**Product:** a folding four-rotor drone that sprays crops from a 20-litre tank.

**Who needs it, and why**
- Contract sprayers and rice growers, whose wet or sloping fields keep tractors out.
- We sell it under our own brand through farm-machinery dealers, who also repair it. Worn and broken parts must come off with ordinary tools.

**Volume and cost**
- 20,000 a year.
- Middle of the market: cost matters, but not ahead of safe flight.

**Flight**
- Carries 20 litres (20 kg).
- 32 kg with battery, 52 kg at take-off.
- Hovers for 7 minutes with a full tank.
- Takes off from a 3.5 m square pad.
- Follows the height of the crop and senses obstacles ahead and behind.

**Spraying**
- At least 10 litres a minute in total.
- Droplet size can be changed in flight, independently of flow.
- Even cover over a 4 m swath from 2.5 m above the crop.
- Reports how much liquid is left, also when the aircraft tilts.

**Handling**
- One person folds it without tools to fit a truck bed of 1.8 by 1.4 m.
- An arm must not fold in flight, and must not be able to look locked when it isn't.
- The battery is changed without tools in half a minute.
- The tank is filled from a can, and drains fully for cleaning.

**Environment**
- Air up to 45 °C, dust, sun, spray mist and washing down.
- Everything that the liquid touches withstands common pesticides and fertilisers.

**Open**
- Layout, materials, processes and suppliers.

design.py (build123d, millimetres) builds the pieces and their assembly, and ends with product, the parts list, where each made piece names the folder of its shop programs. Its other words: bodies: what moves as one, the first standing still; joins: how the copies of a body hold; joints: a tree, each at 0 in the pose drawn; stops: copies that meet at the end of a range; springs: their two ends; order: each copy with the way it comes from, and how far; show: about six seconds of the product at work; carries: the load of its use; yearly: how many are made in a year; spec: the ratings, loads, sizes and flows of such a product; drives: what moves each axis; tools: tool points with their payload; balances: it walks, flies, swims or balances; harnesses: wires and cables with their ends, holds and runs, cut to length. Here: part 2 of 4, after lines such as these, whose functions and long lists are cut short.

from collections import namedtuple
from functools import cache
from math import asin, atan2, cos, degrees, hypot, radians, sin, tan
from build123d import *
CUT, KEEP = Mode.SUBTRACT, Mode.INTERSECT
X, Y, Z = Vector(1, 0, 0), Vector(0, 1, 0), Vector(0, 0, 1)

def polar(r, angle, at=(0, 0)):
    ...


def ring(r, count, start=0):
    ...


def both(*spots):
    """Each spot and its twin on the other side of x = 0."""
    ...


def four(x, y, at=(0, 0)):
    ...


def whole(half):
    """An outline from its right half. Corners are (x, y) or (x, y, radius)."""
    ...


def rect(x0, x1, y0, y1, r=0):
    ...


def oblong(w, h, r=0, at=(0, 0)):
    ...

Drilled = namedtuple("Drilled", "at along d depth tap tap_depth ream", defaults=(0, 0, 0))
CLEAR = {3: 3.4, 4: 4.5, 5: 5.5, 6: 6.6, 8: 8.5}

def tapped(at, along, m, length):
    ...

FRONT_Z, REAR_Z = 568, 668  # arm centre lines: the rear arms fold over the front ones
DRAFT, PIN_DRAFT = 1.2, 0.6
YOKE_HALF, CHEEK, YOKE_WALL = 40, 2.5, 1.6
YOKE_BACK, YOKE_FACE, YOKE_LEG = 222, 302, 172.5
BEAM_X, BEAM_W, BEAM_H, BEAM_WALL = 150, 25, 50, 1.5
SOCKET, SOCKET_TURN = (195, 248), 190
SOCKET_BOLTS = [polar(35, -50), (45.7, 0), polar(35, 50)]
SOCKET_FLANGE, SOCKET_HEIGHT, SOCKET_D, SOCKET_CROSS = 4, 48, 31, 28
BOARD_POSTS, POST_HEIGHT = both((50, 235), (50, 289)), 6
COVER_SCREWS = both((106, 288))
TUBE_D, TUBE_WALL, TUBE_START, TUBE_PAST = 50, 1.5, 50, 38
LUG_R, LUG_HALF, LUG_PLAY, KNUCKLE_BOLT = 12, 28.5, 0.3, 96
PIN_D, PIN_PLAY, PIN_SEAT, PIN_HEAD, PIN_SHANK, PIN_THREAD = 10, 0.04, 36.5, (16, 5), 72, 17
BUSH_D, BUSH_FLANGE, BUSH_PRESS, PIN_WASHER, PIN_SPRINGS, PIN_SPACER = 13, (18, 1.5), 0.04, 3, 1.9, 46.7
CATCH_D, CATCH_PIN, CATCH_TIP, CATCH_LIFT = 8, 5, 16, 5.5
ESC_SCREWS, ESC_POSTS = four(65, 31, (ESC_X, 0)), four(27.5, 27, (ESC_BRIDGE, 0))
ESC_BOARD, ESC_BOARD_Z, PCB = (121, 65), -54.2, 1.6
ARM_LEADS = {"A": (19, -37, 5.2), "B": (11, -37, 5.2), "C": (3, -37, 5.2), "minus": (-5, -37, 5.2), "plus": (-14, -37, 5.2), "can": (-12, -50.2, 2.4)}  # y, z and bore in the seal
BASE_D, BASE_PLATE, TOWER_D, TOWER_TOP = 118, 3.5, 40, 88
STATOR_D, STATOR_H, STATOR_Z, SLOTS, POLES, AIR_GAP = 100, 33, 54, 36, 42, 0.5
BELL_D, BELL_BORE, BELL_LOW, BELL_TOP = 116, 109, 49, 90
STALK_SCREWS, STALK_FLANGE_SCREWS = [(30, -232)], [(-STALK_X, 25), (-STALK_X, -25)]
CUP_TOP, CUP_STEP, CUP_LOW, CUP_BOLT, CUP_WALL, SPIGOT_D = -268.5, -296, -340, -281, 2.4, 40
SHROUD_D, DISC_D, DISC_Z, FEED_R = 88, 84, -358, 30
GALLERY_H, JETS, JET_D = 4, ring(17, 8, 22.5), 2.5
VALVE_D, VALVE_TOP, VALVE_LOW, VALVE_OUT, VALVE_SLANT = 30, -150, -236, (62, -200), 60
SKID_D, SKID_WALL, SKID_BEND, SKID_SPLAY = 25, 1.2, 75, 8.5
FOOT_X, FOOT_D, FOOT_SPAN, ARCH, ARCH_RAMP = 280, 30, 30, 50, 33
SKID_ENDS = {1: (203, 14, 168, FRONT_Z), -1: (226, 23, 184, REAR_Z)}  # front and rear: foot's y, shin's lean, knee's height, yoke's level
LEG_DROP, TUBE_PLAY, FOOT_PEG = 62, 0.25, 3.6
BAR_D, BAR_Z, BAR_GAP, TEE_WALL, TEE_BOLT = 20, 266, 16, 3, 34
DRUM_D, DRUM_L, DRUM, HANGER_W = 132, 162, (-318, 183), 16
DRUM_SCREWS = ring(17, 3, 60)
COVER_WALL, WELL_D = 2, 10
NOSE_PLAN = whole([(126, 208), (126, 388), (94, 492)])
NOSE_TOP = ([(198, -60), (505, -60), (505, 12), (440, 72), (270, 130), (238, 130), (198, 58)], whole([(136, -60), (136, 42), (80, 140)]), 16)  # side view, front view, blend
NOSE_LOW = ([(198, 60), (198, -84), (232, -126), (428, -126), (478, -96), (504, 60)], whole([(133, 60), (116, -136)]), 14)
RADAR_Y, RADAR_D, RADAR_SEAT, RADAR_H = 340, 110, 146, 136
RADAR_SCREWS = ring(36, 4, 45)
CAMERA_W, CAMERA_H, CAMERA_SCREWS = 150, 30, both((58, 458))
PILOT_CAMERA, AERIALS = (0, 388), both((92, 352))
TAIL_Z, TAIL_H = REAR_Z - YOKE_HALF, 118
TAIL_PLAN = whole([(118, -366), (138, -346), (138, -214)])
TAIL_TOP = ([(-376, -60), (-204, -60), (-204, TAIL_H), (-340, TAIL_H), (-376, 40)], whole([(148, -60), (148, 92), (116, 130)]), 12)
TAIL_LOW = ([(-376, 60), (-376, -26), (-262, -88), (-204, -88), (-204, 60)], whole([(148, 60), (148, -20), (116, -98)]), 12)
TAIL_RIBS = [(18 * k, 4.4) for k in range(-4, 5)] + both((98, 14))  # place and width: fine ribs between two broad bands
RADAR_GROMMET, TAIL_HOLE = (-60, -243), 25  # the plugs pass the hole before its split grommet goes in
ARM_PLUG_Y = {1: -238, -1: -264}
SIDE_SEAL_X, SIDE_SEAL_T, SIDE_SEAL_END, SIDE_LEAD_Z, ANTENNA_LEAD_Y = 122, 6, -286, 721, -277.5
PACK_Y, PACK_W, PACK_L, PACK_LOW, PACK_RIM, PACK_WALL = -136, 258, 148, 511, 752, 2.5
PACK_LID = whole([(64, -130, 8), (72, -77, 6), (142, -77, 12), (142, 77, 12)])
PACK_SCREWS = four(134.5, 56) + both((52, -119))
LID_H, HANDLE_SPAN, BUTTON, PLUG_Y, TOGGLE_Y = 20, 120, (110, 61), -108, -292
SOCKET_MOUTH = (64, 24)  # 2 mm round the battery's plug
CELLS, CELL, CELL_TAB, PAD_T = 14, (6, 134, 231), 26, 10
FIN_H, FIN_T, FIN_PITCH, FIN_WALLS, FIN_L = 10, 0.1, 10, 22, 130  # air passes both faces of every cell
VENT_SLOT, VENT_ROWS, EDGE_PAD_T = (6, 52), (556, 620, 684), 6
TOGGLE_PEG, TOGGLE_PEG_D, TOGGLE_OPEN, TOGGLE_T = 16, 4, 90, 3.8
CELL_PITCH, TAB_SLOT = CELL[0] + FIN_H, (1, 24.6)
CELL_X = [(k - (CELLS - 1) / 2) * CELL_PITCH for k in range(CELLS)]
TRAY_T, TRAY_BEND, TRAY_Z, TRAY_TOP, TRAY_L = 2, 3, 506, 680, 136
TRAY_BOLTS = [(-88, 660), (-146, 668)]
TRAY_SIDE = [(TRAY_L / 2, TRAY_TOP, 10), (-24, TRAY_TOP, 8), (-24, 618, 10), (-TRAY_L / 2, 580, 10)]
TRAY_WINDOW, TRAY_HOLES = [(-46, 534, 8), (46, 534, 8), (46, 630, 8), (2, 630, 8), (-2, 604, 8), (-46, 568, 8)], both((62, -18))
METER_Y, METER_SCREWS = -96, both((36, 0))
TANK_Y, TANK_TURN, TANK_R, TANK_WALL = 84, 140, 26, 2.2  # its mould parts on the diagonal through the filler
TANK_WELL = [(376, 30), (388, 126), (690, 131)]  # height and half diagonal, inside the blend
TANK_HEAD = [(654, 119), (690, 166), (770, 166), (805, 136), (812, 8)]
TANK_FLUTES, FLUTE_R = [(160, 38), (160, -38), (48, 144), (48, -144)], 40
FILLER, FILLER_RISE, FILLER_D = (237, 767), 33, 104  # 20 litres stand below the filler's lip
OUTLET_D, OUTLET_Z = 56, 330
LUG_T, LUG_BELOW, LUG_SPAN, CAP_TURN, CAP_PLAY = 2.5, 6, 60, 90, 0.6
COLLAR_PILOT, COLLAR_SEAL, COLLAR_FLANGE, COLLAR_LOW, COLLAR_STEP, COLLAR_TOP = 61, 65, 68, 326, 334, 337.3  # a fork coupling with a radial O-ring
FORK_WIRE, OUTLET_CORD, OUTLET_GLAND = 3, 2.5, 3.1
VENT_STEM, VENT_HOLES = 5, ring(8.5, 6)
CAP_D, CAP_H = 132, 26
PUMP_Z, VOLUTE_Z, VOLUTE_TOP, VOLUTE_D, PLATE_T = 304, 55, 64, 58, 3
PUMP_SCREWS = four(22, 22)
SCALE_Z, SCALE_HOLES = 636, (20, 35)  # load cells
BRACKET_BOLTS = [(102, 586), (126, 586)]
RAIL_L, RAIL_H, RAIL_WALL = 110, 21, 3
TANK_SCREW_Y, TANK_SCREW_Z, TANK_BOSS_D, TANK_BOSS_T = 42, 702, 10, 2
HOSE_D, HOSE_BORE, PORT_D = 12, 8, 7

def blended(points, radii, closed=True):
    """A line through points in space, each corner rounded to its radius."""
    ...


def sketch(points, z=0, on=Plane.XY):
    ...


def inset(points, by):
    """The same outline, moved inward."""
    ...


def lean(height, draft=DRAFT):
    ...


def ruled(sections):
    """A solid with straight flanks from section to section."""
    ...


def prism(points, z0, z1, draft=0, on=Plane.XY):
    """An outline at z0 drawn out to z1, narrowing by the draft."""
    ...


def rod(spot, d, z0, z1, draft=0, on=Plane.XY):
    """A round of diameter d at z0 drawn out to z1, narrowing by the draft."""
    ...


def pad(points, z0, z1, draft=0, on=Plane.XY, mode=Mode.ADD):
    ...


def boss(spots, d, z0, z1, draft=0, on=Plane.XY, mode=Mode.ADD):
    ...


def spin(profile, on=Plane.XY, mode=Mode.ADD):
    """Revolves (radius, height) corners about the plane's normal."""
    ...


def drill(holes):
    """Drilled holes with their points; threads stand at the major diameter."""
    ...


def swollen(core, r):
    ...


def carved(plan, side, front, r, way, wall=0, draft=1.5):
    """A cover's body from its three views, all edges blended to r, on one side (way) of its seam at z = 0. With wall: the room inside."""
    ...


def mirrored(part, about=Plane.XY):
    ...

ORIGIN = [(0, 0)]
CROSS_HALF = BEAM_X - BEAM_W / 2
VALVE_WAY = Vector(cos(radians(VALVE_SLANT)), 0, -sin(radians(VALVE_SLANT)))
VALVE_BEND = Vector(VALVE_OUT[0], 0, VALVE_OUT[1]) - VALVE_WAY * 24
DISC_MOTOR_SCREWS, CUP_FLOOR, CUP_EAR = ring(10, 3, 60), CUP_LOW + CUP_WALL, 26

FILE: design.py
def make_spray_cup():
    """Holds the disc motor; its shroud carries the feed past the shaft."""
    r = SPIGOT_D / 2 + 0.4
    with BuildPart() as cup:
        spin([(4, CUP_LOW), (SHROUD_D / 2 - 2.3, CUP_LOW), (SHROUD_D / 2 - 2, CUP_LOW - 6), (SHROUD_D / 2, CUP_LOW - 6), (SHROUD_D / 2 - 0.4, CUP_FLOOR, 2), (r + 3.2, CUP_FLOOR, 1),
              (r + 2.2, CUP_TOP), (r, CUP_TOP), (r - 0.8, CUP_FLOOR), (4, CUP_FLOOR)])
        for way in (1, -1):
            boss([(0, CUP_BOLT)], 10, way * CUP_EAR, way * (r + 0.5), -3, Plane.XZ)
        boss([(0, CUP_BOLT)], CLEAR[4], -30, 30, on=Plane.XZ, mode=CUT)
        boss(DISC_MOTOR_SCREWS, CLEAR[3], CUP_LOW, CUP_FLOOR, mode=CUT)
        boss([(FEED_R, 0)], 13.5, CUP_FLOOR, CUP_FLOOR + 5, 2)
        boss([(FEED_R, 0)], 8, CUP_LOW, CUP_FLOOR + 5, mode=CUT)
    return cup.part


def make_feed_ring():
    """Closes a gallery under the cup's floor; eight jets feed the disc all round its hub."""
    r, floor, inner = SHROUD_D / 2 - 2.4, CUP_LOW - GALLERY_H, 13.3
    with BuildPart() as gallery:
        spin([(inner, floor - 1.6), (r - 0.2, floor - 1.6, 2), (r, CUP_LOW), (r - 1.6, CUP_LOW), (r - 1.8, floor, 0.5), (inner + 1.8, floor, 0.5), (inner + 1.6, CUP_LOW), (inner + 0.2, CUP_LOW)])
        boss(JETS, JET_D, floor, floor - 1.6, mode=CUT)
    return gallery.part


def make_spray_disc():
    """Ribs fling the liquid outward through two rings of teeth."""
    with BuildPart() as disc:
        spin([(1.7, DISC_Z), (DISC_D / 2, DISC_Z), (DISC_D / 2, DISC_Z + 2), (5.3, DISC_Z + 2, 1), (5, DISC_Z + 11), (1.7, DISC_Z + 11)])
        add(rod((0, 0), 6.05, DISC_Z + 3, DISC_Z + 11).cut(prism(rect(2.52, 4, -4, 4), DISC_Z, DISC_Z + 12)), mode=CUT)
        with PolarLocations(0, 18):
            pad(rect(12, 33, -0.6, 0.6), DISC_Z + 2, DISC_Z + 4.5)
        boss(ring(36, 30) + ring(40, 30, 6), 2, DISC_Z + 2, DISC_Z + 10, 2)
    return disc.part


# ================================================================ landing gear
SKID_PLANE = Plane((FOOT_X, 0, FOOT_D / 2), Y, (cos(radians(SKID_SPLAY)), 0, sin(radians(SKID_SPLAY))))


def leg_points(way):
    """Corners of the right skid's centre line, from a socket down to the arch."""
    foot, shin, knee, level = SKID_ENDS[way]
    y, w = polar(SKID_BEND / cos(radians(90 + ARCH_RAMP - shin) / 2), -(90 + ARCH_RAMP + shin) / 2, (foot, SKID_BEND))
    low = [(y + lean(knee - w, shin), knee), (y, w), (y - lean(ARCH - w, 90 - ARCH_RAMP), ARCH)]
    top = Vector(SOCKET[0], way * SOCKET[1], level - YOKE_HALF - SOCKET_FLANGE)
    return [top, top - Z * LEG_DROP, *(SKID_PLANE.from_local_coords((way * u, v, 0)) for u, v in low)]


SKID_PATH = leg_points(1) + leg_points(-1)[::-1]
THIGH = (SKID_PATH[-2] - SKID_PATH[-3]).normalized()
BAR_END = SKID_PATH[-3] + THIGH * ((BAR_Z - SKID_PATH[-3].Z) / THIGH.Z)
TEE_NORMAL = THIGH.cross(X).normalized()
TEE_ANGLE = THIGH.get_angle(X) - 90
SOCKET_ACROSS = Vector(*polar(1, SOCKET_TURN + 90))
HANGER_L, HANGER_TURN = hypot(DRUM[0] - BAR_END.Y, DRUM[1] - BAR_Z), degrees(atan2(BAR_Z - DRUM[1], BAR_END.Y - DRUM[0]))
HANGER_UP = Vector(0, *polar(1, HANGER_TURN))


def cross_hole(centre, along, d, tube):
    return Drilled(centre - along * (tube / 2), along, d, tube + 3)


SKID_HOLES = [cross_hole(p - Z * (SOCKET_CROSS - SOCKET_FLANGE), Vector(SOCKET_ACROSS.X, way * SOCKET_ACROSS.Y), CLEAR[5], SKID_D) for p, way in ((SKID_PATH[0], 1), (SKID_PATH[-1], -1))]
SKID_HOLES += [cross_hole(BAR_END, TEE_NORMAL, CLEAR[4], SKID_D)]
SKID_HOLES += [cross_hole(SKID_PLANE.origin + Y * (way * foot), SKID_PLANE.z_dir, FOOT_PEG + 0.2, SKID_D) for way, (foot, *_) in SKID_ENDS.items()]
BAR_HALF = BAR_END.X - BAR_GAP
BAR_HOLES = [cross_hole(X * (s * x), along, CLEAR[4], BAR_D) for s in (1, -1) for x, along in ((BAR_END.X - TEE_BOLT, TEE_NORMAL), ((DRUM_L + HANGER_W) / 2, X.cross(HANGER_UP)))]


@cache
def make_right_skid():
    with BuildPart() as skid:
        with BuildSketch(Plane(SKID_PATH[0])):
            Circle(SKID_D / 2)
            Circle(SKID_D / 2 - SKID_WALL, mode=CUT)
        sweep(path=blended(SKID_PATH, [0, *[SKID_BEND] * (len(SKID_PATH) - 2), 0], closed=False))
        drill(SKID_HOLES)
    return skid.part


def make_left_skid():
    return mirrored(make_right_skid(), Plane.YZ)


def make_cross_bar():
    with BuildPart() as bar:
        boss(ORIGIN, BAR_D, -BAR_HALF, BAR_HALF, on=Plane.YZ)
        boss(ORIGIN, BAR_D - 2 * SKID_WALL, -BAR_HALF, BAR_HALF, on=Plane.YZ, mode=CUT)
        drill(BAR_HOLES)
    return bar.part


def make_leg_socket():
    """Takes a leg under a yoke, or an antenna's stem on top of it."""
    with BuildPart() as socket:
        pad([(-18, -15, 14), (21, -40, 9), (54, -7, 6), (54, 7, 6), (21, 40, 9), (-18, 15, 14)], 0, SOCKET_FLANGE, 2)
        boss(ORIGIN, SOCKET_D, SOCKET_FLANGE, SOCKET_HEIGHT, PIN_DRAFT)
        for turn in (-24, 24):
            web = prism(rect(14, 38, -1.5, 1.5), SOCKET_FLANGE, 40, PIN_DRAFT) & prism([(10, 0), (41, 0), (10, 42)], -3, 3, on=Plane.XZ)
            add(web.solid().rotate(Axis.Z, turn))
        boss(ORIGIN, SKID_D + TUBE_PLAY, SOCKET_FLANGE, SOCKET_HEIGHT, -PIN_DRAFT, mode=CUT)
        boss([(0, SOCKET_CROSS)], CLEAR[5], -20, 20, on=Plane.XZ, mode=CUT)
        boss(SOCKET_BOLTS, CLEAR[5], 0, SOCKET_FLANGE, -2, mode=CUT)
    return socket.part


TEE_BAR = Plane((0, 0, 0), Z, (*polar(1, TEE_ANGLE), 0))
TEE_SCREWS = [(0, 0), polar(TEE_BOLT, TEE_ANGLE)]


def tee_bores():
    return [rod((0, 0), SKID_D, -40, 40, on=Plane.XZ), rod((0, 0), BAR_D, 0, 60, on=TEE_BAR)]


@cache
def make_right_bar_clamp():
    leg, bar = SKID_D / 2 + TEE_WALL, BAR_D / 2 + TEE_WALL
    with BuildPart() as clamp:
        spin([(0, -30.5), (leg - 1, -30), (leg, -20), (leg, 20), (leg - 1, 30), (0, 30.5)], Plane((0, 0, 0), -Z, Y))
        spin([(0, 0), (bar + 1.5, 0), (bar + 1.5, 18), (bar, 28), (bar, 42), (bar - 1, 48), (0, 48.5)], TEE_BAR)
        for bore in tee_bores():
            add(bore, mode=CUT)
        split(bisect_by=Plane.XY.offset(0.3))
        boss(TEE_SCREWS, CLEAR[4], 0, 20, mode=CUT)
    return clamp.part


def make_left_bar_clamp():
    return mirrored(make_right_bar_clamp())


FOOT_SCREW, FOOT_EAR = (0, 21), 3.5


def foot_bend(d, span):
    start = Plane((*polar(SKID_BEND, -90 - span / 2, (0, SKID_BEND)), 0), -Z, (*polar(1, -span / 2), 0))
    return Solid.revolve(Face(Wire.make_circle(d / 2, start)), span, Axis((0, SKID_BEND, 0), Z))


def make_foot_shell():
    """Two of these close round the skid's bend, as a wear sleeve; a peg sits in a hole of the tube."""
    with BuildPart() as foot:
        add(foot_bend(FOOT_D, FOOT_SPAN))
        pad([(-13, 13), (13, 13), (6, 28, 5), (-6, 28, 5)], 0, FOOT_EAR, 2)
        add(foot_bend(SKID_D, FOOT_SPAN + 10), mode=CUT)
        boss(ORIGIN, FOOT_PEG, SKID_D / 2 + 1, SKID_D / 2 - 1.6, 2)
        split(bisect_by=Plane.XY.offset(0.2))
        boss([FOOT_SCREW], CLEAR[4], 0, FOOT_EAR, mode=CUT)
    return foot.part


HANGER_COLLAR = 28


def make_radar_hanger():
    arm = [(-27, -33, 25), (HANGER_L - 9, -10), (HANGER_L - 9, 10), (-27, 33, 25)]
    with BuildPart() as hanger:
        pad(arm, 0, 11, DRAFT)
        pad(inset(arm, 3), 11, 3, DRAFT, mode=CUT)
        boss([(HANGER_L, 0)], HANGER_COLLAR, 0, HANGER_W, PIN_DRAFT)
        boss([(HANGER_L, 0)], BAR_D + TUBE_PLAY, 0, HANGER_W, -PIN_DRAFT, mode=CUT)
        boss(DRUM_SCREWS, CLEAR[4], 0, 3, mode=CUT)
        boss(ORIGIN, 16, 0, 3, mode=CUT)
        boss([(HANGER_L, HANGER_W / 2)], CLEAR[4], -20, 20, on=Plane.XZ, mode=CUT)
    return hanger.part


# ================================================================ covers
def hollow(room, wells, way):
    """Cuts a cover's room, and sinks a well for each screw: (spots, height of the face that it bears on)."""
    add(room.cut(*(rod(p, WELL_D + 2 * COVER_WALL, z, way * 160, -PIN_DRAFT) for spots, z in wells for p in spots)), mode=CUT)
    for spots, z in wells:
        boss(spots, WELL_D, z + way * COVER_WALL, way * 160, -PIN_DRAFT, mode=CUT)
        boss(spots, CLEAR[4], z, z + way * COVER_WALL, mode=CUT)


def nose_openings(way):
    """For the yoke and the cables below it, and for the stereo camera."""
    return [*(prism(rect(s * 117, s * 140, YOKE_BACK - 3, YOKE_FACE + 18), 0, way * (YOKE_HALF + 0.5), DRAFT) for s in (1, -1)),
            *(prism(rect(s * 116, s * 141, YOKE_BACK - 5, YOKE_BACK + 24), 0, -70, DRAFT) for s in (1, -1) if way < 0),
            prism(oblong(CAMERA_W + 1.4, 24, at=(0, 490)), 0, way * (CAMERA_H / 2 + 0.3), DRAFT)]


def make_nose_top():
    with BuildPart() as cover:
        add(carved(NOSE_PLAN, *NOSE_TOP, 1))
        boss([(0, RADAR_Y)], RADAR_D - 14, RADAR_SEAT, 60, -6)
        room = carved(NOSE_PLAN, *NOSE_TOP, 1, COVER_WALL) + rod((0, RADAR_Y), RADAR_D - 14 - 2 * COVER_WALL, RADAR_SEAT - 3, 60, -6)
        hollow(room, [(COVER_SCREWS, YOKE_HALF), (CAMERA_SCREWS, CAMERA_H / 2)], 1)
        with Locations((0, RADAR_Y)):
            boss(RADAR_SCREWS, CLEAR[4], RADAR_SEAT - 3, RADAR_SEAT, mode=CUT)
            boss(ORIGIN, 30, RADAR_SEAT - 3, RADAR_SEAT, mode=CUT)
        add(nose_openings(1), mode=CUT)
    return cover.part


NOSE_FLOOR = NOSE_LOW[0][2][1]
PILOT_SCREWS = both((20, PILOT_CAMERA[1]))
PUMP_GROMMET = (0, 256)


def make_nose_bottom():
    with BuildPart() as cover:
        add(carved(NOSE_PLAN, *NOSE_LOW, -1))
        hollow(carved(NOSE_PLAN, *NOSE_LOW, -1, COVER_WALL), [(COVER_SCREWS, -YOKE_HALF), (CAMERA_SCREWS, -CAMERA_H / 2)], -1)
        for spots, d in ((PILOT_SCREWS, CLEAR[4]), (AERIALS, CLEAR[8]), ([PILOT_CAMERA, PUMP_GROMMET], 18)):
            boss(spots, d, NOSE_FLOOR, NOSE_FLOOR + COVER_WALL, mode=CUT)
        add(nose_openings(-1), mode=CUT)
    return cover.part


def tail_openings():
    """For the yoke, and above it for the arm cables."""
    return [prism(rect(s * SIDE_SEAL_X, s * 150, -YOKE_FACE - 20, -200), 0, 2 * YOKE_HALF + 0.5, DRAFT)
            + prism(rect(s * SIDE_SEAL_X, s * 150, SIDE_SEAL_END, -200), 0, 112, DRAFT) for s in (1, -1)]


TOGGLE_Z = PACK_RIM + 1
PEG_ANGLE = 2 * degrees(asin(TOGGLE_PEG_D / 2 / TOGGLE_PEG))
TOGGLE_STOPS = (-90 - PEG_ANGLE, TOGGLE_OPEN - 90 + PEG_ANGLE)


def tail_ribs():
    """Carry a pull on the battery's toggle out to the cover's screws."""
    depth = prism(whole([(40, TAIL_H - 20), (110, TAIL_H - 10), (110, TAIL_H)]), 250, 350, on=Plane.XZ)
    plans = [oblong(212, 1.9, at=(0, y)) for y in (-282, -293)] + [rect(x - 0.9, x + 0.9, -293, -282) for x in (-7, 7)]
    return [(prism(plan, TAIL_H, TAIL_H - 22, PIN_DRAFT) & depth).solid() for plan in plans]


def seal_ribs():
    """Close the gap behind each side seal."""
    return [prism(rect(s * (SIDE_SEAL_X - 1), s * 150, SIDE_SEAL_END - 2.4, SIDE_SEAL_END - 0.4), TAIL_H, 2 * YOKE_HALF + 1.5, PIN_DRAFT) for s in (1, -1)]


def make_tail_top():
    with BuildPart() as cover:
        add([prism(oblong(w, 60, at=(x, -350)), 0, 125, 0.55) for x, w in TAIL_RIBS])
        add(carved(TAIL_PLAN, *TAIL_TOP, 1, -1.8), mode=KEEP)
        add(carved(TAIL_PLAN, *TAIL_TOP, 1))
        boss([(0, TOGGLE_Y)], 11, TAIL_H, TOGGLE_Z - TAIL_Z, 2)
        boss([polar(TOGGLE_PEG, turn, (0, TOGGLE_Y)) for turn in TOGGLE_STOPS], TOGGLE_PEG_D, TAIL_H + 4.4, TAIL_H, -PIN_DRAFT)
        hollow(carved(TAIL_PLAN, *TAIL_TOP, 1, COVER_WALL).cut(*tail_ribs(), *seal_ribs()), [([(x, -y) for x, y in COVER_SCREWS], 2 * YOKE_HALF)], 1)
        boss([(0, TOGGLE_Y)], 5, TAIL_H - 3, TOGGLE_Z - TAIL_Z, mode=CUT)
        pad(oblong(*SOCKET_MOUTH, 4, (0, PACK_Y + PLUG_Y)), TAIL_H - 3, TAIL_H, mode=CUT)
        add(tail_openings(), mode=CUT)
    return cover.part


SIDE_SEAL_Y, SIDE_SEAL_Z = (SIDE_SEAL_END - 1.5, -217.5), (REAR_Z + YOKE_HALF, TAIL_Z + TAIL_H - 3.5)
SIDE_SEAL = [(SIDE_SEAL_Y[i], SIDE_SEAL_Z[k], r) for i, k, r in ((0, 0, 1), (1, 0, 1), (1, 1, 9), (0, 1, 1))]
SIDE_SEAL_HOLES = [((y, SIDE_LEAD_Z), 10) for y in ARM_PLUG_Y.values()] + [((ANTENNA_LEAD_Y, SIDE_LEAD_Z), 3)]
SOCKET_GASKET = (oblong(*SOCKET_MOUTH, 4), inset(oblong(*SOCKET_MOUTH, 4), -4))


def foam_sheet(outline, t, windows=(), holes=()):
    with BuildPart() as sheet:
        pad(outline, 0, t)
        for window in windows:
            pad(window, 0, t, mode=CUT)
        for p, d in holes:
            boss([p], d, 0, t, mode=CUT)
    return sheet.part


def make_side_seal():
    """Fills the tail cover's side opening round the arm leads, which are pressed in through knife slits."""
    return foam_sheet(SIDE_SEAL, SIDE_SEAL_T, holes=SIDE_SEAL_HOLES)


def make_socket_gasket():
    return foam_sheet(SOCKET_GASKET[1], SPONGE_FREE, SOCKET_GASKET[:1])


TAIL_FLOOR = TAIL_LOW[0][2][1]


def make_tail_bottom():
    with BuildPart() as cover:
        add([prism(oblong(w, 60, at=(x, -360)), 0, -70, 0.55) for x, w in TAIL_RIBS])
        add(carved(TAIL_PLAN, *TAIL_LOW, -1, -1.8), mode=KEEP)
        add(carved(TAIL_PLAN, *TAIL_LOW, -1))
        hollow(carved(TAIL_PLAN, *TAIL_LOW, -1, COVER_WALL), [([(x, -y) for x, y in COVER_SCREWS], 0)], -1)
        boss([RADAR_GROMMET], TAIL_HOLE, TAIL_FLOOR, TAIL_FLOOR + COVER_WALL, mode=CUT)
    return cover.part


# ================================================================ battery
def make_battery_tray():
    outer, inner = CROSS_HALF, CROSS_HALF - TRAY_T
    with BuildPart() as tray:
        pad([(-outer, TRAY_TOP), (-outer, TRAY_Z, TRAY_BEND + TRAY_T), (outer, TRAY_Z, TRAY_BEND + TRAY_T), (outer, TRAY_TOP),
             (inner, TRAY_TOP), (inner, TRAY_Z + TRAY_T, TRAY_BEND), (-inner, TRAY_Z + TRAY_T, TRAY_BEND), (-inner, TRAY_TOP)], -TRAY_L / 2, TRAY_L / 2, on=Plane.XZ)
        pad([(-TRAY_L / 2, TRAY_Z), (TRAY_L / 2, TRAY_Z), *TRAY_SIDE], -outer, outer, on=Plane.YZ, mode=KEEP)
        pad(TRAY_WINDOW, -outer, outer, on=Plane.YZ, mode=CUT)
        boss([(y - PACK_Y, z) for y, z in TRAY_BOLTS], 6, -outer, outer, on=Plane.YZ, mode=CUT)
        boss(TRAY_HOLES, 60, TRAY_Z, TRAY_Z + TRAY_T, mode=CUT)
        boss([(x, METER_Y - PACK_Y) for x, _ in METER_SCREWS], CLEAR[4], TRAY_Z, TRAY_Z + TRAY_T, mode=CUT)
    return tray.part


PACK = oblong(PACK_W, PACK_L, 16)
PACK_FLOOR = PACK_LOW + PACK_WALL
PACK_GUIDES = [  # turn, foot, reach, lower end, slope: against the tray's walls, the cross member and the tail cover
    (0, 126, 135.7, 645, 0.5), (180, 126, 135.7, 645, 0.5), (90, 71, 76.9, 625, 0.5), (270, 72, 80.8, 700, 1.5)]


def pack_guide(foot, reach, low, slope):
    """A rib that lines the pack up before the connector's blades touch, and keeps side loads off them."""
    top = PACK_RIM - PACK_WALL
    side = [(foot, top), (reach, top), (reach - lean(top - low - 10, slope), low + 10), (foot, low)]
    return (prism(rect(foot - 5, reach + 5, -1.8, 1.8), top, low, 0.55) & prism(side, -3, 3, on=Plane.XZ)).solid()


def pack_vents(way, reach):
    """Slots in the front (1) or rear wall, one row at each gap between cells."""
    return [prism(oblong(*VENT_SLOT, 2.5, (x + CELL_PITCH / 2, z)), -way * (PACK_L / 2 - 8), -way * reach, -2, Plane.XZ) for x in CELL_X[:-1] for z in VENT_ROWS]


def pack_room():
    return prism(inset(PACK, PACK_WALL), PACK_RIM, PACK_FLOOR, PIN_DRAFT)


def make_battery_case():
    shelf = PACK_RIM - PACK_WALL
    with BuildPart() as case:
        pad(PACK, PACK_RIM, PACK_LOW, PIN_DRAFT)
        pad(PACK_LID, shelf, PACK_RIM)
        pad(oblong(40, 31, 4, (0, -129.5)), shelf, PACK_RIM)  # the lip that the toggle holds down
        with Locations(*four(104, 48)):
            boss(ORIGIN, 18, PACK_LOW, TRAY_Z + TRAY_T, 2)
            boss(ORIGIN, 14, PACK_LOW, TRAY_Z + TRAY_T, -2, mode=CUT)
        add([Rot(0, 0, turn) * Pos(0, y) * pack_guide(*sizes) for turn, *sizes in PACK_GUIDES for y in ((-24, 24) if turn % 180 else (-18, 18))])
        add(pack_room(), mode=CUT)
        add(pack_vents(1, PACK_L) + pack_vents(-1, PACK_L), mode=CUT)
        add([prism(rect(x - 0.9, x + 0.9, s * (CELL[1] / 2 + 0.1), s * (CELL[1] / 2 + 3)), PACK_FLOOR, PACK_FLOOR + 14, DRAFT) for x in CELL_X for s in (1, -1)])  # these centre the foot of each cell
        pad(oblong(60.2, 20.2, 3.1, (0, PLUG_Y)), shelf, PACK_RIM, mode=CUT)
        boss(PACK_SCREWS, 3.2, shelf, PACK_RIM, mode=CUT)
    return case.part


def make_battery_lid():
    top = PACK_RIM + LID_H
    with BuildPart() as lid:
        pad(PACK_LID, PACK_RIM, top, 2)
        fillet(lid.edges().group_by(Axis.Z)[-1], 4)
        pad(inset(PACK_LID, 2), PACK_RIM, top - PACK_WALL, 2, mode=CUT)
        boss(PACK_SCREWS, 6.4, PACK_RIM + PCB, top - PACK_WALL, -PIN_DRAFT)
        boss(PACK_SCREWS, 2.3, PACK_RIM + PCB, top - PACK_WALL, PIN_DRAFT, mode=CUT)
        boss(both((HANDLE_SPAN / 2, 0)), CLEAR[5], top - PACK_WALL, top, mode=CUT)
        boss([BUTTON], 12, top - PACK_WALL, top, mode=CUT)
    return lid.part


def make_battery_toggle():
    """A torsion spring turns it over the battery's lip, until its peg meets a stop."""
    with BuildPart() as toggle:
        pad([(-9, -22, 6), (9, -22, 6), (9, 24, 8), (-9, 24, 8)], 0, TOGGLE_T, 2)
        for s in (1, -1):
            pad(rect(s * 5.4, s * 8, -17, 18, 1), TOGGLE_T, 10, 2)
        boss([(0, -TOGGLE_PEG)], TOGGLE_PEG_D, -5, 0, -PIN_DRAFT)
        boss(ORIGIN, 5.2, 0, TOGGLE_T, mode=CUT)
    return toggle.part


CELL_PAD, EDGE_PAD = oblong(104, CELL[2] - 12, 4), oblong(2 * CELL_X[-1] + CELL[0], 24, 2)
TAB_SEAL, TAB_SLITS = inset(PACK, PACK_WALL - 0.5), [oblong(5, TAB_SLOT[1], 1, (x, s * CELL_TAB)) for x in CELL_X for s in (1, -1)]


def make_cell_pad():
    """At each end of the stack: it presses the cells together and takes up their swelling."""
    return foam_sheet(CELL_PAD, PAD_T)


def make_edge_pad():
    """Holds the top of the stack between the case's long walls."""
    return foam_sheet(EDGE_PAD, EDGE_PAD_T)


def make_tab_seal():
    """Squeezed between the cells and the board: it holds the stack down, and shuts tabs and board off from the cooling air."""
    return foam_sheet(TAB_SEAL, PAD_T, TAB_SLITS)


def make_cell_fin():
    """A square wave of foil; its first crest is on top."""
    upper, lower = [], []
    for k in range(FIN_WALLS - 1):
        x, z, out = k * FIN_PITCH, (FIN_H - FIN_T) * (1 - k % 2), FIN_T / 2 * (-1) ** k
        upper += [(x - out, z + FIN_T), (x + FIN_PITCH + out, z + FIN_T)]
        lower += [(x + out, z), (x + FIN_PITCH - out, z)]
    with BuildPart() as fin:
        pad([(upper[0][0], 0), *upper, (upper[-1][0], 0), (lower[-1][0], 0), *lower[::-1], (lower[0][0], 0)], 0, -FIN_L, on=Plane.XZ)
    return fin.part


# ================================================================ tank and pumps
FILLER_PLANE = Plane((FILLER[0], 0, FILLER[1]), Y, (cos(radians(FILLER_RISE)), 0, sin(radians(FILLER_RISE))))
TANK_PLANE = Plane.XY.rotated((0, 0, 180 - TANK_TURN))
SQUARE = polar(1, 180 - TANK_TURN)

def tank_body(wall):
    """The tank's outside, or with wall the room inside; x runs toward the filler."""
    dimple = lambda r, z, high: [(r, z), (r + 0.35, z + high / 2), (r, z + high)] if wall else []
    with BuildPart() as body:
        for rows in (TANK_WELL, TANK_HEAD):
            core = ruled([sketch(oblong(2 * s * SQUARE[0], 2 * s * SQUARE[1]), z, TANK_PLANE) for z, s in rows])
            add(swollen(core, TANK_R - wall))
        r = FLUTE_R + wall
        for p in both(*TANK_FLUTES):
            spin([(0, 340), (r, 340), (r, 580), (r - 8, 620), (0, 620)], Plane(TANK_PLANE.from_local_coords((*p, 0)), TANK_PLANE.from_local_coords((*p, 0)), Z), CUT)
        r = FILLER_D / 2 - wall
        spin([(0, 0), (r, 0), *dimple(r, -LUG_BELOW, -LUG_T), (r, wall - 130, 40 - wall), (0, wall - 130)], FILLER_PLANE)
        on_neck = lambda p: abs(hypot(p.X, p.Y) - r) < 0.01 and -89 < p.Z < -1
        root = [e for e in body.edges() if e.geom_type != GeomType.LINE and on_neck(FILLER_PLANE.to_local_coords(e @ 0.5))]
        fillet(root, 2 + wall)
        r, floor = OUTLET_D / 2 - wall, OUTLET_Z + 17 + wall * tan(radians(22.5))
        spin([(0, OUTLET_Z), (r, OUTLET_Z), (r, floor), (r + 12, floor + 12), (0, floor + 12)])
        if not wall:
            lugs = prism(oblong(2 * FILLER_D, (FILLER_D + 0.5) * sin(radians(LUG_SPAN / 2))), 0, -20, on=FILLER_PLANE)
            add(lugs & rod((0, 0), FILLER_D + 2 * LUG_T, -LUG_BELOW, -LUG_BELOW - LUG_T, on=FILLER_PLANE))
    return body.part


TANK_SIDE = TANK_HEAD[1][1] * SQUARE[0] + TANK_R
TANK_HOLES = [Drilled(TANK_PLANE.from_local_coords((x, y, TANK_SCREW_Z)), TANK_PLANE.x_dir * (-x / TANK_SIDE), TANK_BOSS_D, 8) for x, y in four(TANK_SIDE, TANK_SCREW_Y)]


def make_tank():
    with BuildPart() as tank:
        add(tank_body(0))
        add(tank_body(TANK_WALL), mode=CUT)
        drill(TANK_HOLES)
    return tank.part


SPONGE_FREE, GASKET_T = 3, 2  # as cut, and squeezed
CAP_GASKET = (FILLER_D - 12, FILLER_D - 0.4)


def cap_claws(inner, outer, z0, z1, span):
    r, wider = FILLER_D / 2, lean(z1 - z0, PIN_DRAFT)
    section = sketch([(r + inner, z0), (r + outer, z0), (r + outer + wider, z1), (r + inner - wider, z1)], on=Plane.XZ)
    return [Solid.revolve(section, span, Axis.Z).rotate(Axis.Z, turn - span / 2) for turn in (0, 180)]


def cap_windows():
    return cap_claws(CAP_PLAY - 0.1, LUG_T + CAP_PLAY + 0.25, -LUG_BELOW - LUG_T, GASKET_T + 2.5, LUG_SPAN - 16)


def claws_and_ramps():
    """Each claw, and the wedge that is taken off its leading end."""
    top = -LUG_BELOW - LUG_T
    ramp = prism([(-22, top - 1.5), (-5, top), (-22, top)], 45, 60, on=Plane.YZ)
    return zip(cap_claws(CAP_PLAY, LUG_T + CAP_PLAY + 0.8, top - 2.5, top, LUG_SPAN - 18), (ramp, ramp.rotate(Axis.Z, 180)))


def make_filler_cap():
    """z = 0 is the filler's mouth. A quarter turn ramps two claws under the neck's lugs."""
    r, top, low = FILLER_D / 2 + LUG_T + CAP_PLAY, GASKET_T + 2.5, GASKET_T + 2.5 - CAP_H
    claw, spigot = -LUG_BELOW - LUG_T, CAP_GASKET[0] / 2 + 0.95
    with BuildPart() as cap:
        spin([(VENT_STEM / 2, GASKET_T), (spigot - 2, GASKET_T), (spigot - 1.9, -2), (spigot - 0.1, -2), (spigot, GASKET_T), (r, GASKET_T), (r + 0.2, claw - 2.5), (r + 2.4, claw - 2.5),
              (r + 2.6, GASKET_T), (CAP_D / 2 - 5, GASKET_T, 2), (CAP_D / 2 - 4, low), (CAP_D / 2, low), (CAP_D / 2, low + 2),
              (CAP_D / 2 - 1.8, low + 2), (CAP_D / 2 - 2.8, top, 4), (VENT_STEM / 2, top)])
        boss(VENT_HOLES, 3, GASKET_T, top, mode=CUT)  # 42 mm2 let in 12 litres of air a minute past the umbrella inside
        with PolarLocations(0, 18):
            pad(rect(CAP_D / 2 - 3.6, CAP_D / 2 - 0.2, -1.6, 1.6, 0.8), low + 2, top - 5, DRAFT)
        with PolarLocations(0, 6):
            pad(rect(18, 48, -1, 1), top, top + 2)
        add([blank.cut(ramp) for blank, ramp in claws_and_ramps()])
        for turn, s in ((LUG_SPAN / 2, 1), (180 - CAP_TURN - LUG_SPAN / 2, -1)):
            with PolarLocations(0, 2, turn):
                pad(rect(FILLER_D / 2 + CAP_PLAY, r + 1, -s * 0.1, s * 2.4), GASKET_T, claw, PIN_DRAFT)
        add(cap_windows(), mode=CUT)
    return cap.part


def make_cap_gasket():
    return make_ring(*CAP_GASKET, SPONGE_FREE)


def make_outlet_collar():
    """Fused onto the blown neck; it gives the sump a moulded seal seat and the fork a broad flange."""
    neck, bore, pilot, guide, flange = OUTLET_D / 2, OUTLET_D / 2 - TANK_WALL, COLLAR_PILOT / 2, COLLAR_SEAL / 2 - 0.15, COLLAR_FLANGE / 2
    low, shoulder, step = COLLAR_LOW + 0.3, COLLAR_LOW + OUTLET_GLAND, COLLAR_STEP + 0.3
    with BuildPart() as collar:
        spin([(bore + 0.1, low), (pilot - 0.5, low), (pilot - 0.03, low + 0.8), (pilot + 0.02, shoulder), (guide, shoulder), (guide + 0.07, step), (flange - 0.05, step), (flange, COLLAR_TOP),
              (neck + 0.08, COLLAR_TOP), (neck, OUTLET_Z), (bore, OUTLET_Z)])
        with PolarLocations(0, 2, 90):
            pad(rect(guide + 0.2, flange + 1, -4.2, 4.2), step, COLLAR_TOP, mode=CUT)
    return collar.part


SUMP_TOP, SUMP_SEAT, SUMP_ARM, INLET_D = OUTLET_Z + 14 - PUMP_Z, COLLAR_LOW - PUMP_Z, 42, 22
STRAINER_SEAT = [(21.8, SUMP_SEAT - 1.5), (23.6, SUMP_SEAT - 1.5), (23.7, SUMP_SEAT)]
SUMP_LOW, DRAIN_END, FORK_X, FORK_Z = -22, -42, (OUTLET_D + FORK_WIRE) / 2 + 0.5, COLLAR_TOP + FORK_WIRE / 2 - PUMP_Z
SUMP_MOUTH = [(COLLAR_SEAL / 2, SUMP_SEAT), (COLLAR_SEAL / 2 + 0.06, COLLAR_STEP - PUMP_Z - 1.5), (COLLAR_SEAL / 2 + 0.7, COLLAR_STEP - PUMP_Z),
              (COLLAR_FLANGE / 2 + 0.2, COLLAR_STEP - PUMP_Z), (COLLAR_FLANGE / 2 + 0.3, SUMP_TOP)]
DRAIN_BORE = [(0, DRAIN_END), (3.4, DRAIN_END), (3.7, SUMP_LOW + 2.8)]


def make_sump():
    """Hangs on the outlet's collar by a fork clip, carries a pump on each arm and drains by a 12 mm push-in stem. z = 0 is the pumps' axis."""
    r, stem = COLLAR_FLANGE / 2, HOSE_D / 2
    with BuildPart() as sump:
        spin([(0, DRAIN_END), (stem - 0.4, DRAIN_END), (stem, DRAIN_END + 0.8), (stem, SUMP_LOW), (23.8, -18, 5), (24.6, SUMP_SEAT - 4), (r + 1.6, SUMP_SEAT - 2.4, 1.5),
              (r + 3, SUMP_SEAT + 6), (r + 3, SUMP_TOP), (0, SUMP_TOP)])
        for s in (1, -1):
            spin([(0, 0), (INLET_D / 2 + 3, 0), (INLET_D / 2 + 3, s * (SUMP_ARM - 0.2)), (INLET_D / 2, s * SUMP_ARM), (0, s * SUMP_ARM)], Plane.YZ)
        spin([*DRAIN_BORE, (21, -15.8, 2.5), *STRAINER_SEAT, *SUMP_MOUTH, (0, SUMP_TOP)], mode=CUT)
        for s in (1, -1):
            spin([(0, 0), (9.4, 0), (9.8, s * 30), (INLET_D / 2 - 0.13, s * 30), (INLET_D / 2, s * SUMP_ARM), (0, s * SUMP_ARM)], Plane.YZ, CUT)
        with PolarLocations(0, 2, 90):
            pad(rect(r - 0.75, r + 1, -4, 4), COLLAR_STEP - PUMP_Z, SUMP_TOP - 2, PIN_DRAFT)  # keys in the notches of the collar's flange
        boss(both((FORK_X, FORK_Z)), FORK_WIRE + 0.1, -40, 40, on=Plane.XZ, mode=CUT)
    return sump.part


def make_fork_clip():
    path = [Vector(x, y, FORK_Z) for x, y in ((FORK_X, -24), (FORK_X, 42), (-FORK_X, 42), (-FORK_X, -24))]
    with BuildPart() as clip:
        with BuildSketch(Plane(path[0], X, Y)):
            Circle(FORK_WIRE / 2)
        sweep(path=blended(path, (0, 12, 12, 0), closed=False))
    return clip.part


SPOUT, SPOUT_END, UNION = Plane((0, 0, VOLUTE_Z), Z, X), 50, (32, 70)
GLAND_R, PUMP_GLAND, SEAL_LEAD, SEAL_LEAD_ANGLE = 26.2, 2.7, 1.5, 20  # housing of the 49 x 2 O-ring, with a lead-in to ISO 3601-2
GLAND_TOP = VOLUTE_TOP - SEAL_LEAD
CHAMBER_R, SEAL_STEP, SPIDER_Z, SPIDER_TOP = 25, GLAND_TOP - PUMP_GLAND, 43, 48.9
VOLUTE_MOUTH = [(CHAMBER_R, SEAL_STEP), (GLAND_R - 0.05, SEAL_STEP), (GLAND_R, GLAND_TOP, 1), (GLAND_R + lean(SEAL_LEAD, SEAL_LEAD_ANGLE), VOLUTE_TOP, 0.3), (GLAND_R + 1, VOLUTE_TOP)]
SPINDLE_D, SPINDLE_L = 4, 20
PLATE_WELL, PUMP_AIR = 4.4, 0.9  # the drive magnet turns in a well of the plate, clear of its floor as that bows under pressure
SPINDLE_Z = VOLUTE_TOP + PLATE_T - 1.5 - SPINDLE_L


def make_pump_volute():
    """z runs outward from the sump's middle; the spout points along x, and is the 12 mm stem of a push-in fitting."""
    r, floor = VOLUTE_D / 2, SUMP_ARM + 2
    with BuildPart() as volute:
        spin([(0, 30), (INLET_D / 2 - 0.13, 30), (INLET_D / 2, SUMP_ARM), (INLET_D / 2 + 2, floor), (r - 0.3, floor, 3), (r, VOLUTE_Z), (r - 0.2, VOLUTE_TOP), (0, VOLUTE_TOP)])
        with PolarLocations(0, 4, 45):
            for z in (VOLUTE_TOP, VOLUTE_Z - 4):
                pad([(r - 2, -3.6), (34.8, -3.6, 3.4), (34.8, 3.6, 3.4), (r - 2, 3.6)], VOLUTE_Z, z, DRAFT)
        spin([(0, 20), (HOSE_D / 2, 20), (HOSE_D / 2, SPOUT_END - 1), (HOSE_D / 2 - 0.6, SPOUT_END - 0.2), (0, SPOUT_END)], SPOUT)
        spin([(0, 30), (8.7, 30), (8.5, SPIDER_Z), (8.7, floor + 2.6), (CHAMBER_R - 0.2, floor + 2.6, 1), *VOLUTE_MOUTH, (0, VOLUTE_TOP + 1)], mode=CUT)
        # a spider in the inlet holds the spindle's end
        with PolarLocations(0, 3):
            pad(rect(0, 10, -1, 1), SPIDER_Z, floor + 2.4, 2)
        boss(ORIGIN, 8, SPIDER_Z, SPIDER_TOP, 2)
        boss(ORIGIN, SPINDLE_D + 0.1, SPINDLE_Z - 0.2, SPIDER_TOP, -PIN_DRAFT, mode=CUT)
        boss(ORIGIN, PORT_D, SPOUT_END, 20, PIN_DRAFT, SPOUT, CUT)
        boss(PUMP_SCREWS, 3, VOLUTE_TOP, VOLUTE_Z - 4, PIN_DRAFT, mode=CUT)
    return volute.part


def make_pump_plate():
    """Closes the chamber with an O-ring, which its shoulder keeps below the volute's lead-in; the drive passes through it by magnets."""
    top, r, shoulder, end = VOLUTE_TOP + PLATE_T, VOLUTE_D / 2 - 4.4, GLAND_R - 0.2, SEAL_STEP - 0.3
    with BuildPart() as plate:
        pad(oblong(60, 60, 6), VOLUTE_TOP, top)
        spin([(0, VOLUTE_TOP - 3), (r - 2, VOLUTE_TOP - 3, 0.8), (r - 1.8, end), (r - 0.2, end), (r, SEAL_STEP), (r, GLAND_TOP), (shoulder, GLAND_TOP), (shoulder, VOLUTE_TOP), (0, VOLUTE_TOP)])
        spin([(4.4, top - PLATE_WELL), (r - 2.2, top - PLATE_WELL), (r - 2, top), (4.2, top)], mode=CUT)
        boss(ORIGIN, SPINDLE_D - 0.05, VOLUTE_TOP - 3, top - 1.5, mode=CUT)
        boss(PUMP_SCREWS, 3.8, VOLUTE_TOP, top, mode=CUT)
    return plate.part


IMPELLER_BACK, IMPELLER_BORE, THRUST_Z = VOLUTE_TOP - 6.5, 6, VOLUTE_TOP - 4  # the magnets pull one carbon bush against a ceramic washer on the plate
THRUST_T, IMPELLER_FLOAT = 1, 0.3  # at speed the liquid pushes the other bush against a washer on the spider
HUB_FRONT, HUB_BACK = SPIDER_TOP + 2 * THRUST_T + IMPELLER_FLOAT, THRUST_Z - THRUST_T


def make_impeller():
    eye = SUMP_ARM + 5.2
    with BuildPart() as impeller:
        spin([(IMPELLER_BORE / 2, HUB_FRONT), (4.7, HUB_FRONT), (5, IMPELLER_BACK - 2), (23, IMPELLER_BACK - 2), (23, IMPELLER_BACK), (5, IMPELLER_BACK), (5, HUB_BACK), (IMPELLER_BORE / 2, HUB_BACK)])
        with PolarLocations(0, 6):
            pad([(7, -0.9), (15, -2, 8), (21, -8), (22, -6.6), (15.8, -0.3, 9), (7, 0.9)], IMPELLER_BACK - 2, eye, DRAFT)
    return impeller.part


BRACKET_L, BRACKET_T = 44, 4
BRACKET_Y = sum(y for y, _ in BRACKET_BOLTS) / 2
BRACKET = [(-8, SCALE_Z, 0.5), (-8, SCALE_Z - BRACKET_T, 0.5), (BEAM_W / 2, SCALE_Z - BRACKET_T, 3), (BEAM_W / 2, 576, 0.5), (BEAM_W / 2 + BRACKET_T, 576, 0.5), (BEAM_W / 2 + BRACKET_T, SCALE_Z, 5)]
SCALE_PITCH = SCALE_HOLES[1] - SCALE_HOLES[0]
SCALE_Y = BRACKET_Y - sum(SCALE_HOLES) / 2
BRACKET_HOLES = [Drilled(Vector(BEAM_W / 2 + BRACKET_T, y - BRACKET_Y, z), -X, CLEAR[5], 7) for y, z in BRACKET_BOLTS]
BRACKET_HOLES += [Drilled(Vector(0, s * SCALE_PITCH / 2, SCALE_Z), -Z, CLEAR[4], 7) for s in (1, -1)]


def make_scale_bracket():
    with BuildPart() as bracket:
        pad(BRACKET, -BRACKET_L / 2, BRACKET_L / 2, on=Plane.XZ)
        drill(BRACKET_HOLES)
    return bracket.part


SCALE_H = 14
RAIL_Z = SCALE_Z + SCALE_H


def shoulder_x(z):
    """The tank's sloping shoulder at a height, from the beam's middle."""
    (z0, s0), (z1, s1) = TANK_HEAD[:2]
    slope = (s1 - s0) * SQUARE[0] / (z1 - z0)
    return s0 * SQUARE[0] + slope * (z - z0) + TANK_R * hypot(1, slope) - BEAM_X


RAIL_FACE, RAIL_TOP = TANK_SIDE + TANK_BOSS_T - BEAM_X, TANK_SCREW_Z + 10 - RAIL_Z
RAIL_FOOT, RAIL_CREST = shoulder_x(RAIL_Z + 7), shoulder_x(RAIL_Z + RAIL_H)
RAIL = [(RAIL_FOOT + 7, 0, 1), (RAIL_FACE + RAIL_WALL, 0, 1), (RAIL_FACE + RAIL_WALL, RAIL_TOP, 0.5), (RAIL_FACE + 1.2, RAIL_TOP, 0.5), (RAIL_FACE, RAIL_TOP - 3, 1), (RAIL_FACE, 7, 2),
        (RAIL_FOOT + 6, 7, 1), (RAIL_CREST + 3, RAIL_H - 3, 1), (RAIL_CREST, RAIL_H, 1), (RAIL_FOOT, 7, 1)]
RAIL_HOLES = [tapped((0, s * (SCALE_Y - y - TANK_Y), 0), Z, 4, 8.5) for s in (1, -1) for y in SCALE_HOLES]  # one pair for each side of the aircraft
RAIL_HOLES += [Drilled(Vector(RAIL_FACE + RAIL_WALL, s * TANK_SCREW_Y, TANK_SCREW_Z - RAIL_Z), -X, 7, 7) for s in (1, -1)]


def make_tank_rail():
    """Carries the tank's shoulder about its middle. The tank is screwed to the upright, and so is held without touching anything but the scales."""
    with BuildPart() as rail:
        pad(RAIL, -RAIL_L / 2, RAIL_L / 2, on=Plane.XZ)
        drill(RAIL_HOLES)
    return rail.part


# ================================================================ circuit boards
BOARDS = {  # outline, mounting holes
    "Power board": (rect(-86, 86, -326, -225, 3), [(x, -y) for x, y in BOARD_POSTS]),
    "Radio board": (rect(-60, 60, -330, -226, 3), [(x, -y) for x, y in BOARD_POSTS]),
    "Flight board": (rect(-62, 62, 226, 318, 3), BOARD_POSTS),
    "Spray board": (rect(-62, 62, 226, 312, 3), BOARD_POSTS),
    "Controller board": (oblong(*ESC_BOARD, 3), ESC_POSTS),
    "Battery board": (inset(PACK_LID, 2.6), PACK_SCREWS),
}
PHASE_PADS = [(-22 + 16 * k, 4.3) for k in range(3)]
SUPPLY_PADS = [(40, ARM_LEADS[pole][0]) for pole in ("minus", "plus")]


def make_board(name, lead_holes=(), slots=()):
    shape, holes = BOARDS[name]
    with BuildPart() as board:
        pad(shape, 0, PCB)
        boss(holes, 3.2, 0, PCB, mode=CUT)
        if lead_holes:
            boss(lead_holes, 4.4, 0, PCB, mode=CUT)
        if slots:
            add([prism(oblong(*size, 0.45 * size[0], at), 0, PCB) for size, at in slots], mode=CUT)
    return board.part


def connector_slots(y):
    return [(size, (u, y + v)) for size, spots in ((BLADE_SLOT, BLADES), (SIGNAL_SLOT, SIGNAL_PINS)) for u, v in spots]


def make_power_board():
    return make_board("Power board", slots=connector_slots(PACK_Y + PLUG_Y))


def make_radio_board():
    return make_board("Radio board")


def make_flight_board():
    return make_board("Flight board")


def make_spray_board():
    return make_board("Spray board")


def make_controller_board():
    return make_board("Controller board", PHASE_PADS + SUPPLY_PADS)


def make_battery_board():
    return make_board("Battery board", slots=connector_slots(PLUG_Y) + [(TAB_SLOT, (x, s * CELL_TAB)) for x in CELL_X for s in (1, -1)])


# ================================================================ bought parts
def make_ring(bore, d, h, z=0):
    with BuildPart() as part:
        boss(ORIGIN, d, z, z + h)
        if bore:
            boss(ORIGIN, bore, z, z + h, mode=CUT)
    return part.part


HEADS = {"ISO4762": {3: (5.5, 3), 4: (7, 4), 5: (8.5, 5), 6: (10, 6)}, "ISO7380": {3: (5.7, 1.65), 4: (7.6, 2.2), 5: (9.5, 2.75), 6: (10.5, 3.3)}, "TAPPING": {2.9: (5.5, 2.4), 3.5: (6.6, 2.9)}}
NUTS = {3: (5.5, 2.4, 4), 4: (7, 3.2, 5), 5: (8, 4.7, 6.2), 6: (10, 5.2, 7), 8: (13, 6.8, 9.2)}  # across flats, hexagon's height, height with the insert


@cache
def make_screw(name):
    kind, size = name.split()
    d, length = map(float, size.lstrip("M").split("x"))
    head, h = HEADS[kind][d]
    crown = [(head / 2, 0.9 * h), (0.45 * head, h)] if kind == "ISO4762" else [(head / 2, 0.2 * h), (0.4 * head, 0.7 * h), (0.26 * head + 0.2, h)]
    tip = [(0.1 * d, -length), (d / 2, 0.8 * d - length)] if kind == "TAPPING" else [(0.38 * d, -length), (d / 2, 0.12 * d - length)]
    with BuildPart() as screw:
        spin([(0, -length), *tip, (d / 2, 0), (head / 2, 0), *crown, (0, h)])
        pad(ring(0.24 * head, 6), h, 0.4 * h, mode=CUT)
    return screw.part


@cache
def make_nut(m, thin=False):
    flats, h, top = NUTS[m]
    with BuildPart() as nut:
        pad(ring(flats / 2 / cos(radians(30)), 6), 0, m / 2 if thin else h)
        if not thin:
            boss(ORIGIN, 0.94 * flats, h, top, 20)
        boss(ORIGIN, m, 0, top, mode=CUT)
    return nut.part


def make_toggle_screw():
    with BuildPart() as screw:
        spin([(0, -6), (1.5, -6), (2, -5.5), (2, 0), (2.5, 0), (2.5, 4), (4.5, 4), (4.5, 7.5, 0.5), (0, 7.5)])
        pad(ring(1.7, 6), 7.5, 5, mode=CUT)
    return screw.part


def make_hinge_bush():
    (d, t), top = BUSH_FLANGE, PIN_SEAT - LUG_HALF - 0.5
    with BuildPart() as bush:
        spin([(PIN_D / 2, 0), (d / 2, 0), (d / 2, t), ((BUSH_D + BUSH_PRESS) / 2, t), ((BUSH_D + BUSH_PRESS) / 2, top - 0.4), (BUSH_D / 2 - 0.3, top), (PIN_D / 2, top)])
    return bush.part


def make_bush(bore, d, length, flange=0, t=0):
    """A sleeve from z = 0 down, with a lead-in; its flange stands on z = 0."""
    head = [(d / 2, 0), (flange / 2, 0), (flange / 2, t - 0.3), (flange / 2 - 0.3, t)] if flange else [(d / 2, -0.6), (d / 2 - 0.3, 0)]
    with BuildPart() as bush:
        spin([(bore / 2, -length), (d / 2 - 0.3, -length), (d / 2, 0.6 - length), *head, (bore / 2, t)])
    return bush.part


def make_catch_pin():
    """With its knob. The closing lever lifts it by the bevel, and it springs down behind the lever."""
    r, knob = CATCH_PIN / 2, YOKE_HALF + 3
    with BuildPart() as pin:
        spin([(0, CATCH_TIP), (r, CATCH_TIP), (r, knob), (5, knob), (4.5, knob + 6), (7.5, knob + 8), (7.5, knob + 11, 1.5), (0, knob + 11)])
        pad([(0.5 - r, CATCH_TIP), (r + 1, CATCH_TIP), (r + 1, CATCH_TIP + 6)], -r - 1, r + 1, on=Plane.YZ, mode=CUT)
    return pin.part


def make_tube_bush():
    """Keeps the leads off the sawn end of the carbon tube."""
    r = TUBE_D / 2 - TUBE_WALL + 0.04
    with BuildPart() as bush:
        spin([(r - 1, -10), (r - 0.4, -10), (r, -9), (r, 0), (TUBE_D / 2, 0), (TUBE_D / 2, 3, 0.8), (r - 1.5, 3, 2), (r - 1.5, 0)])
    return bush.part


SPRING_WIRE, SPRING_BORE = 1, 12.4  # the bore closes as the spring winds up, and stays clear of its boss
LEG_ANGLE = degrees(asin((TOGGLE_PEG_D + SPRING_WIRE) / 2 / TOGGLE_PEG))
SPRING_LEGS = [(TOGGLE_STOPS[0] - LEG_ANGLE, TAIL_Z + TAIL_H + 0.7 - TOGGLE_Z), (LEG_ANGLE - 90, -1.6)]  # turn and height: against a stop, and against the toggle's peg


def make_toggle_spring():
    (_, low), (_, high) = SPRING_LEGS
    with BuildPart() as spring:
        add(make_ring(SPRING_BORE, SPRING_BORE + 2 * SPRING_WIRE, high - low + 1.4, low - 0.7))
        for turn, z in SPRING_LEGS:
            boss(ORIGIN, SPRING_WIRE, (SPRING_BORE + SPRING_WIRE) / 2, TOGGLE_PEG + 2, on=Plane((0, 0, z), z_dir=(*polar(1, turn), 0)))
    return spring.part


def make_tank_boss():
    with BuildPart() as nut:
        add(make_bush(0, TANK_BOSS_D, 10, 18, TANK_BOSS_T))
        boss(ORIGIN, 5, TANK_BOSS_T, -8.5, mode=CUT)
    return nut.part


def make_thumb_screw():
    with BuildPart() as screw:
        add(make_bush(0, 5, 12, 20, 4))
        boss(ring(10.4, 24), 1.6, 0, 4, mode=CUT)
    return screw.part


TAP_Z = DRAIN_END - 11


def make_drain_cock():
    r = HOSE_D / 2 - 0.04
    with BuildPart() as cock:
        spin([(r, DRAIN_END + 17), (9, DRAIN_END + 17), (10, DRAIN_END + 13), (10, TAP_Z - 8, 2), (5, TAP_Z - 10), (4.5, TAP_Z - 24), (3, TAP_Z - 24), (3, DRAIN_END), (r, DRAIN_END)])
        boss([(0, TAP_Z)], 15, -6, -13, on=Plane.YZ)
        boss([(0, TAP_Z)], 10, 6, -13, on=Plane.YZ, mode=CUT)
    return cock.part


def make_drain_tap():
    """Shut as drawn."""
    with BuildPart() as tap:
        boss([(0, TAP_Z)], 9.96, 6, -16, on=Plane.YZ)
        pad(oblong(32, 5, 2, (0, TAP_Z)), -14, -24, on=Plane.YZ)
        boss([(0, TAP_Z)], 6, -6, 6, on=Plane.XZ, mode=CUT)
    return tap.part


def make_vent_valve():
    """z = 0 is the inside of the cap. The skirt covers the vent holes, and lifts as the tank empties."""
    r = VENT_STEM / 2
    with BuildPart() as valve:
        spin([(0, -2.4), (4, -2.4), (13, -0.5), (13, 0), (11.5, 0), (4, -1.4), (r, -1.4), (r, 2.5), (r + 0.5, 2.5), (r - 0.8, 5.5), (0, 5.5)])
    return valve.part


def make_stator():
    """Laminated teeth with their coils, on a spoked carrier."""
    top = STATOR_Z + STATOR_H
    with BuildPart() as stator:
        add(make_ring(TOWER_D + 0.04, 72, STATOR_H, STATOR_Z))
        boss(ring(27.5, 10), 10, STATOR_Z, top, mode=CUT)
        with PolarLocations(0, SLOTS):
            pad(rect(35, STATOR_D / 2 - 2, -2.9, 2.9), STATOR_Z - 3, top + 3)
            pad(rect(STATOR_D / 2 - 2, STATOR_D / 2 - 0.12, -3.4, 3.4), STATOR_Z, top)
    return stator.part


def make_magnet_ring():
    with BuildPart() as bell:
        add(make_ring(BELL_BORE + 0.04, BELL_D, BELL_TOP - BELL_LOW, BELL_LOW))
        with PolarLocations(0, POLES):
            pad(rect(STATOR_D / 2 + AIR_GAP, BELL_BORE / 2 + 0.5, -3, 3), STATOR_Z, STATOR_Z + STATOR_H)
    return bell.part


def make_block(w, l, h, r=0, holes=(), d=0, depth=0):
    """A plain unit standing on z = 0, with tapped holes in its underside."""
    with BuildPart() as block:
        pad(oblong(w, l, r), 0, h)
        if holes:
            boss(holes, d, 0, depth, mode=CUT)
    return block.part


def make_spray_valve():
    with BuildPart() as valve:
        spin([(0, VALVE_LOW), (VALVE_D / 2, VALVE_LOW, 2), (VALVE_D / 2, VALVE_TOP - 14, 3), (8, VALVE_TOP - 14), (8, VALVE_TOP), (0, VALVE_TOP)])
        boss([(0, VALVE_BEND.Z)], 12.6, 0, VALVE_BEND.X, on=Plane.YZ)
        add(Solid.make_sphere(7, Plane(VALVE_BEND + X * 2)))
        spin([(0, 3), (6, 3), (6, 10), (9, 10, 1), (9, 24, 1), (0, 24)], Plane(VALVE_BEND + X * 2, z_dir=VALVE_WAY))
        boss(ORIGIN, PORT_D, VALVE_TOP, VALVE_BEND.Z - 4, mode=CUT)
        boss([(0, VALVE_BEND.Z)], PORT_D - 0.5, 0, VALVE_BEND.X + 5, on=Plane.YZ, mode=CUT)
        boss(ORIGIN, 6, 0, 24, on=Plane(VALVE_BEND + X * 2, z_dir=VALVE_WAY), mode=CUT)
        (x, z), = STALK_SCREWS
        pad(rect(10, x + 6, z - 4, z + 8, 3), -3, 3, on=Plane.XZ)
        boss(STALK_SCREWS, CLEAR[3], -3, 3, on=Plane.XZ, mode=CUT)
    return valve.part


FEED_Z = CUP_FLOOR + 5
FEED_WAY = Vector(cos(radians(45)), 0, sin(radians(45)))
FINGERS, FINGER_L, FINGER_T, FINGER_SLIT, FEED_LAND = 6, 5, 1.2, 1, 8.08


def make_feed_elbow():
    """Its barb stands on spring fingers; above them a tight land seals the stem in the cup."""
    barb = CUP_LOW - FEED_Z
    root = barb + FINGER_L
    with BuildPart() as elbow:
        spin([(0, barb - 2), (3.6, barb - 2), (4.4, barb), (4, barb), (4, root), (FEED_LAND / 2, root + 0.4), (FEED_LAND / 2, 0), (5.5, 0), (5.5, 9, 2), (0, 9)])
        spin([(0, 0), (4.5, 0), (4.5, 7), (8, 10), (8, 20, 1), (0, 20)], Plane((0, 0, 6), z_dir=FEED_WAY))
        boss(ORIGIN, 4, barb - 2, 7, mode=CUT)
        boss(ORIGIN, 4.4, 0, 20, on=Plane((0, 0, 6), z_dir=FEED_WAY), mode=CUT)
        boss(ORIGIN, 8 - 2 * FINGER_T, barb - 2, root, mode=CUT)
        with PolarLocations(0, FINGERS):
            pad(rect(2, 5, -FINGER_SLIT / 2, FINGER_SLIT / 2), barb - 2, root, mode=CUT)
    return elbow.part


DISC_MOTOR_H = 30
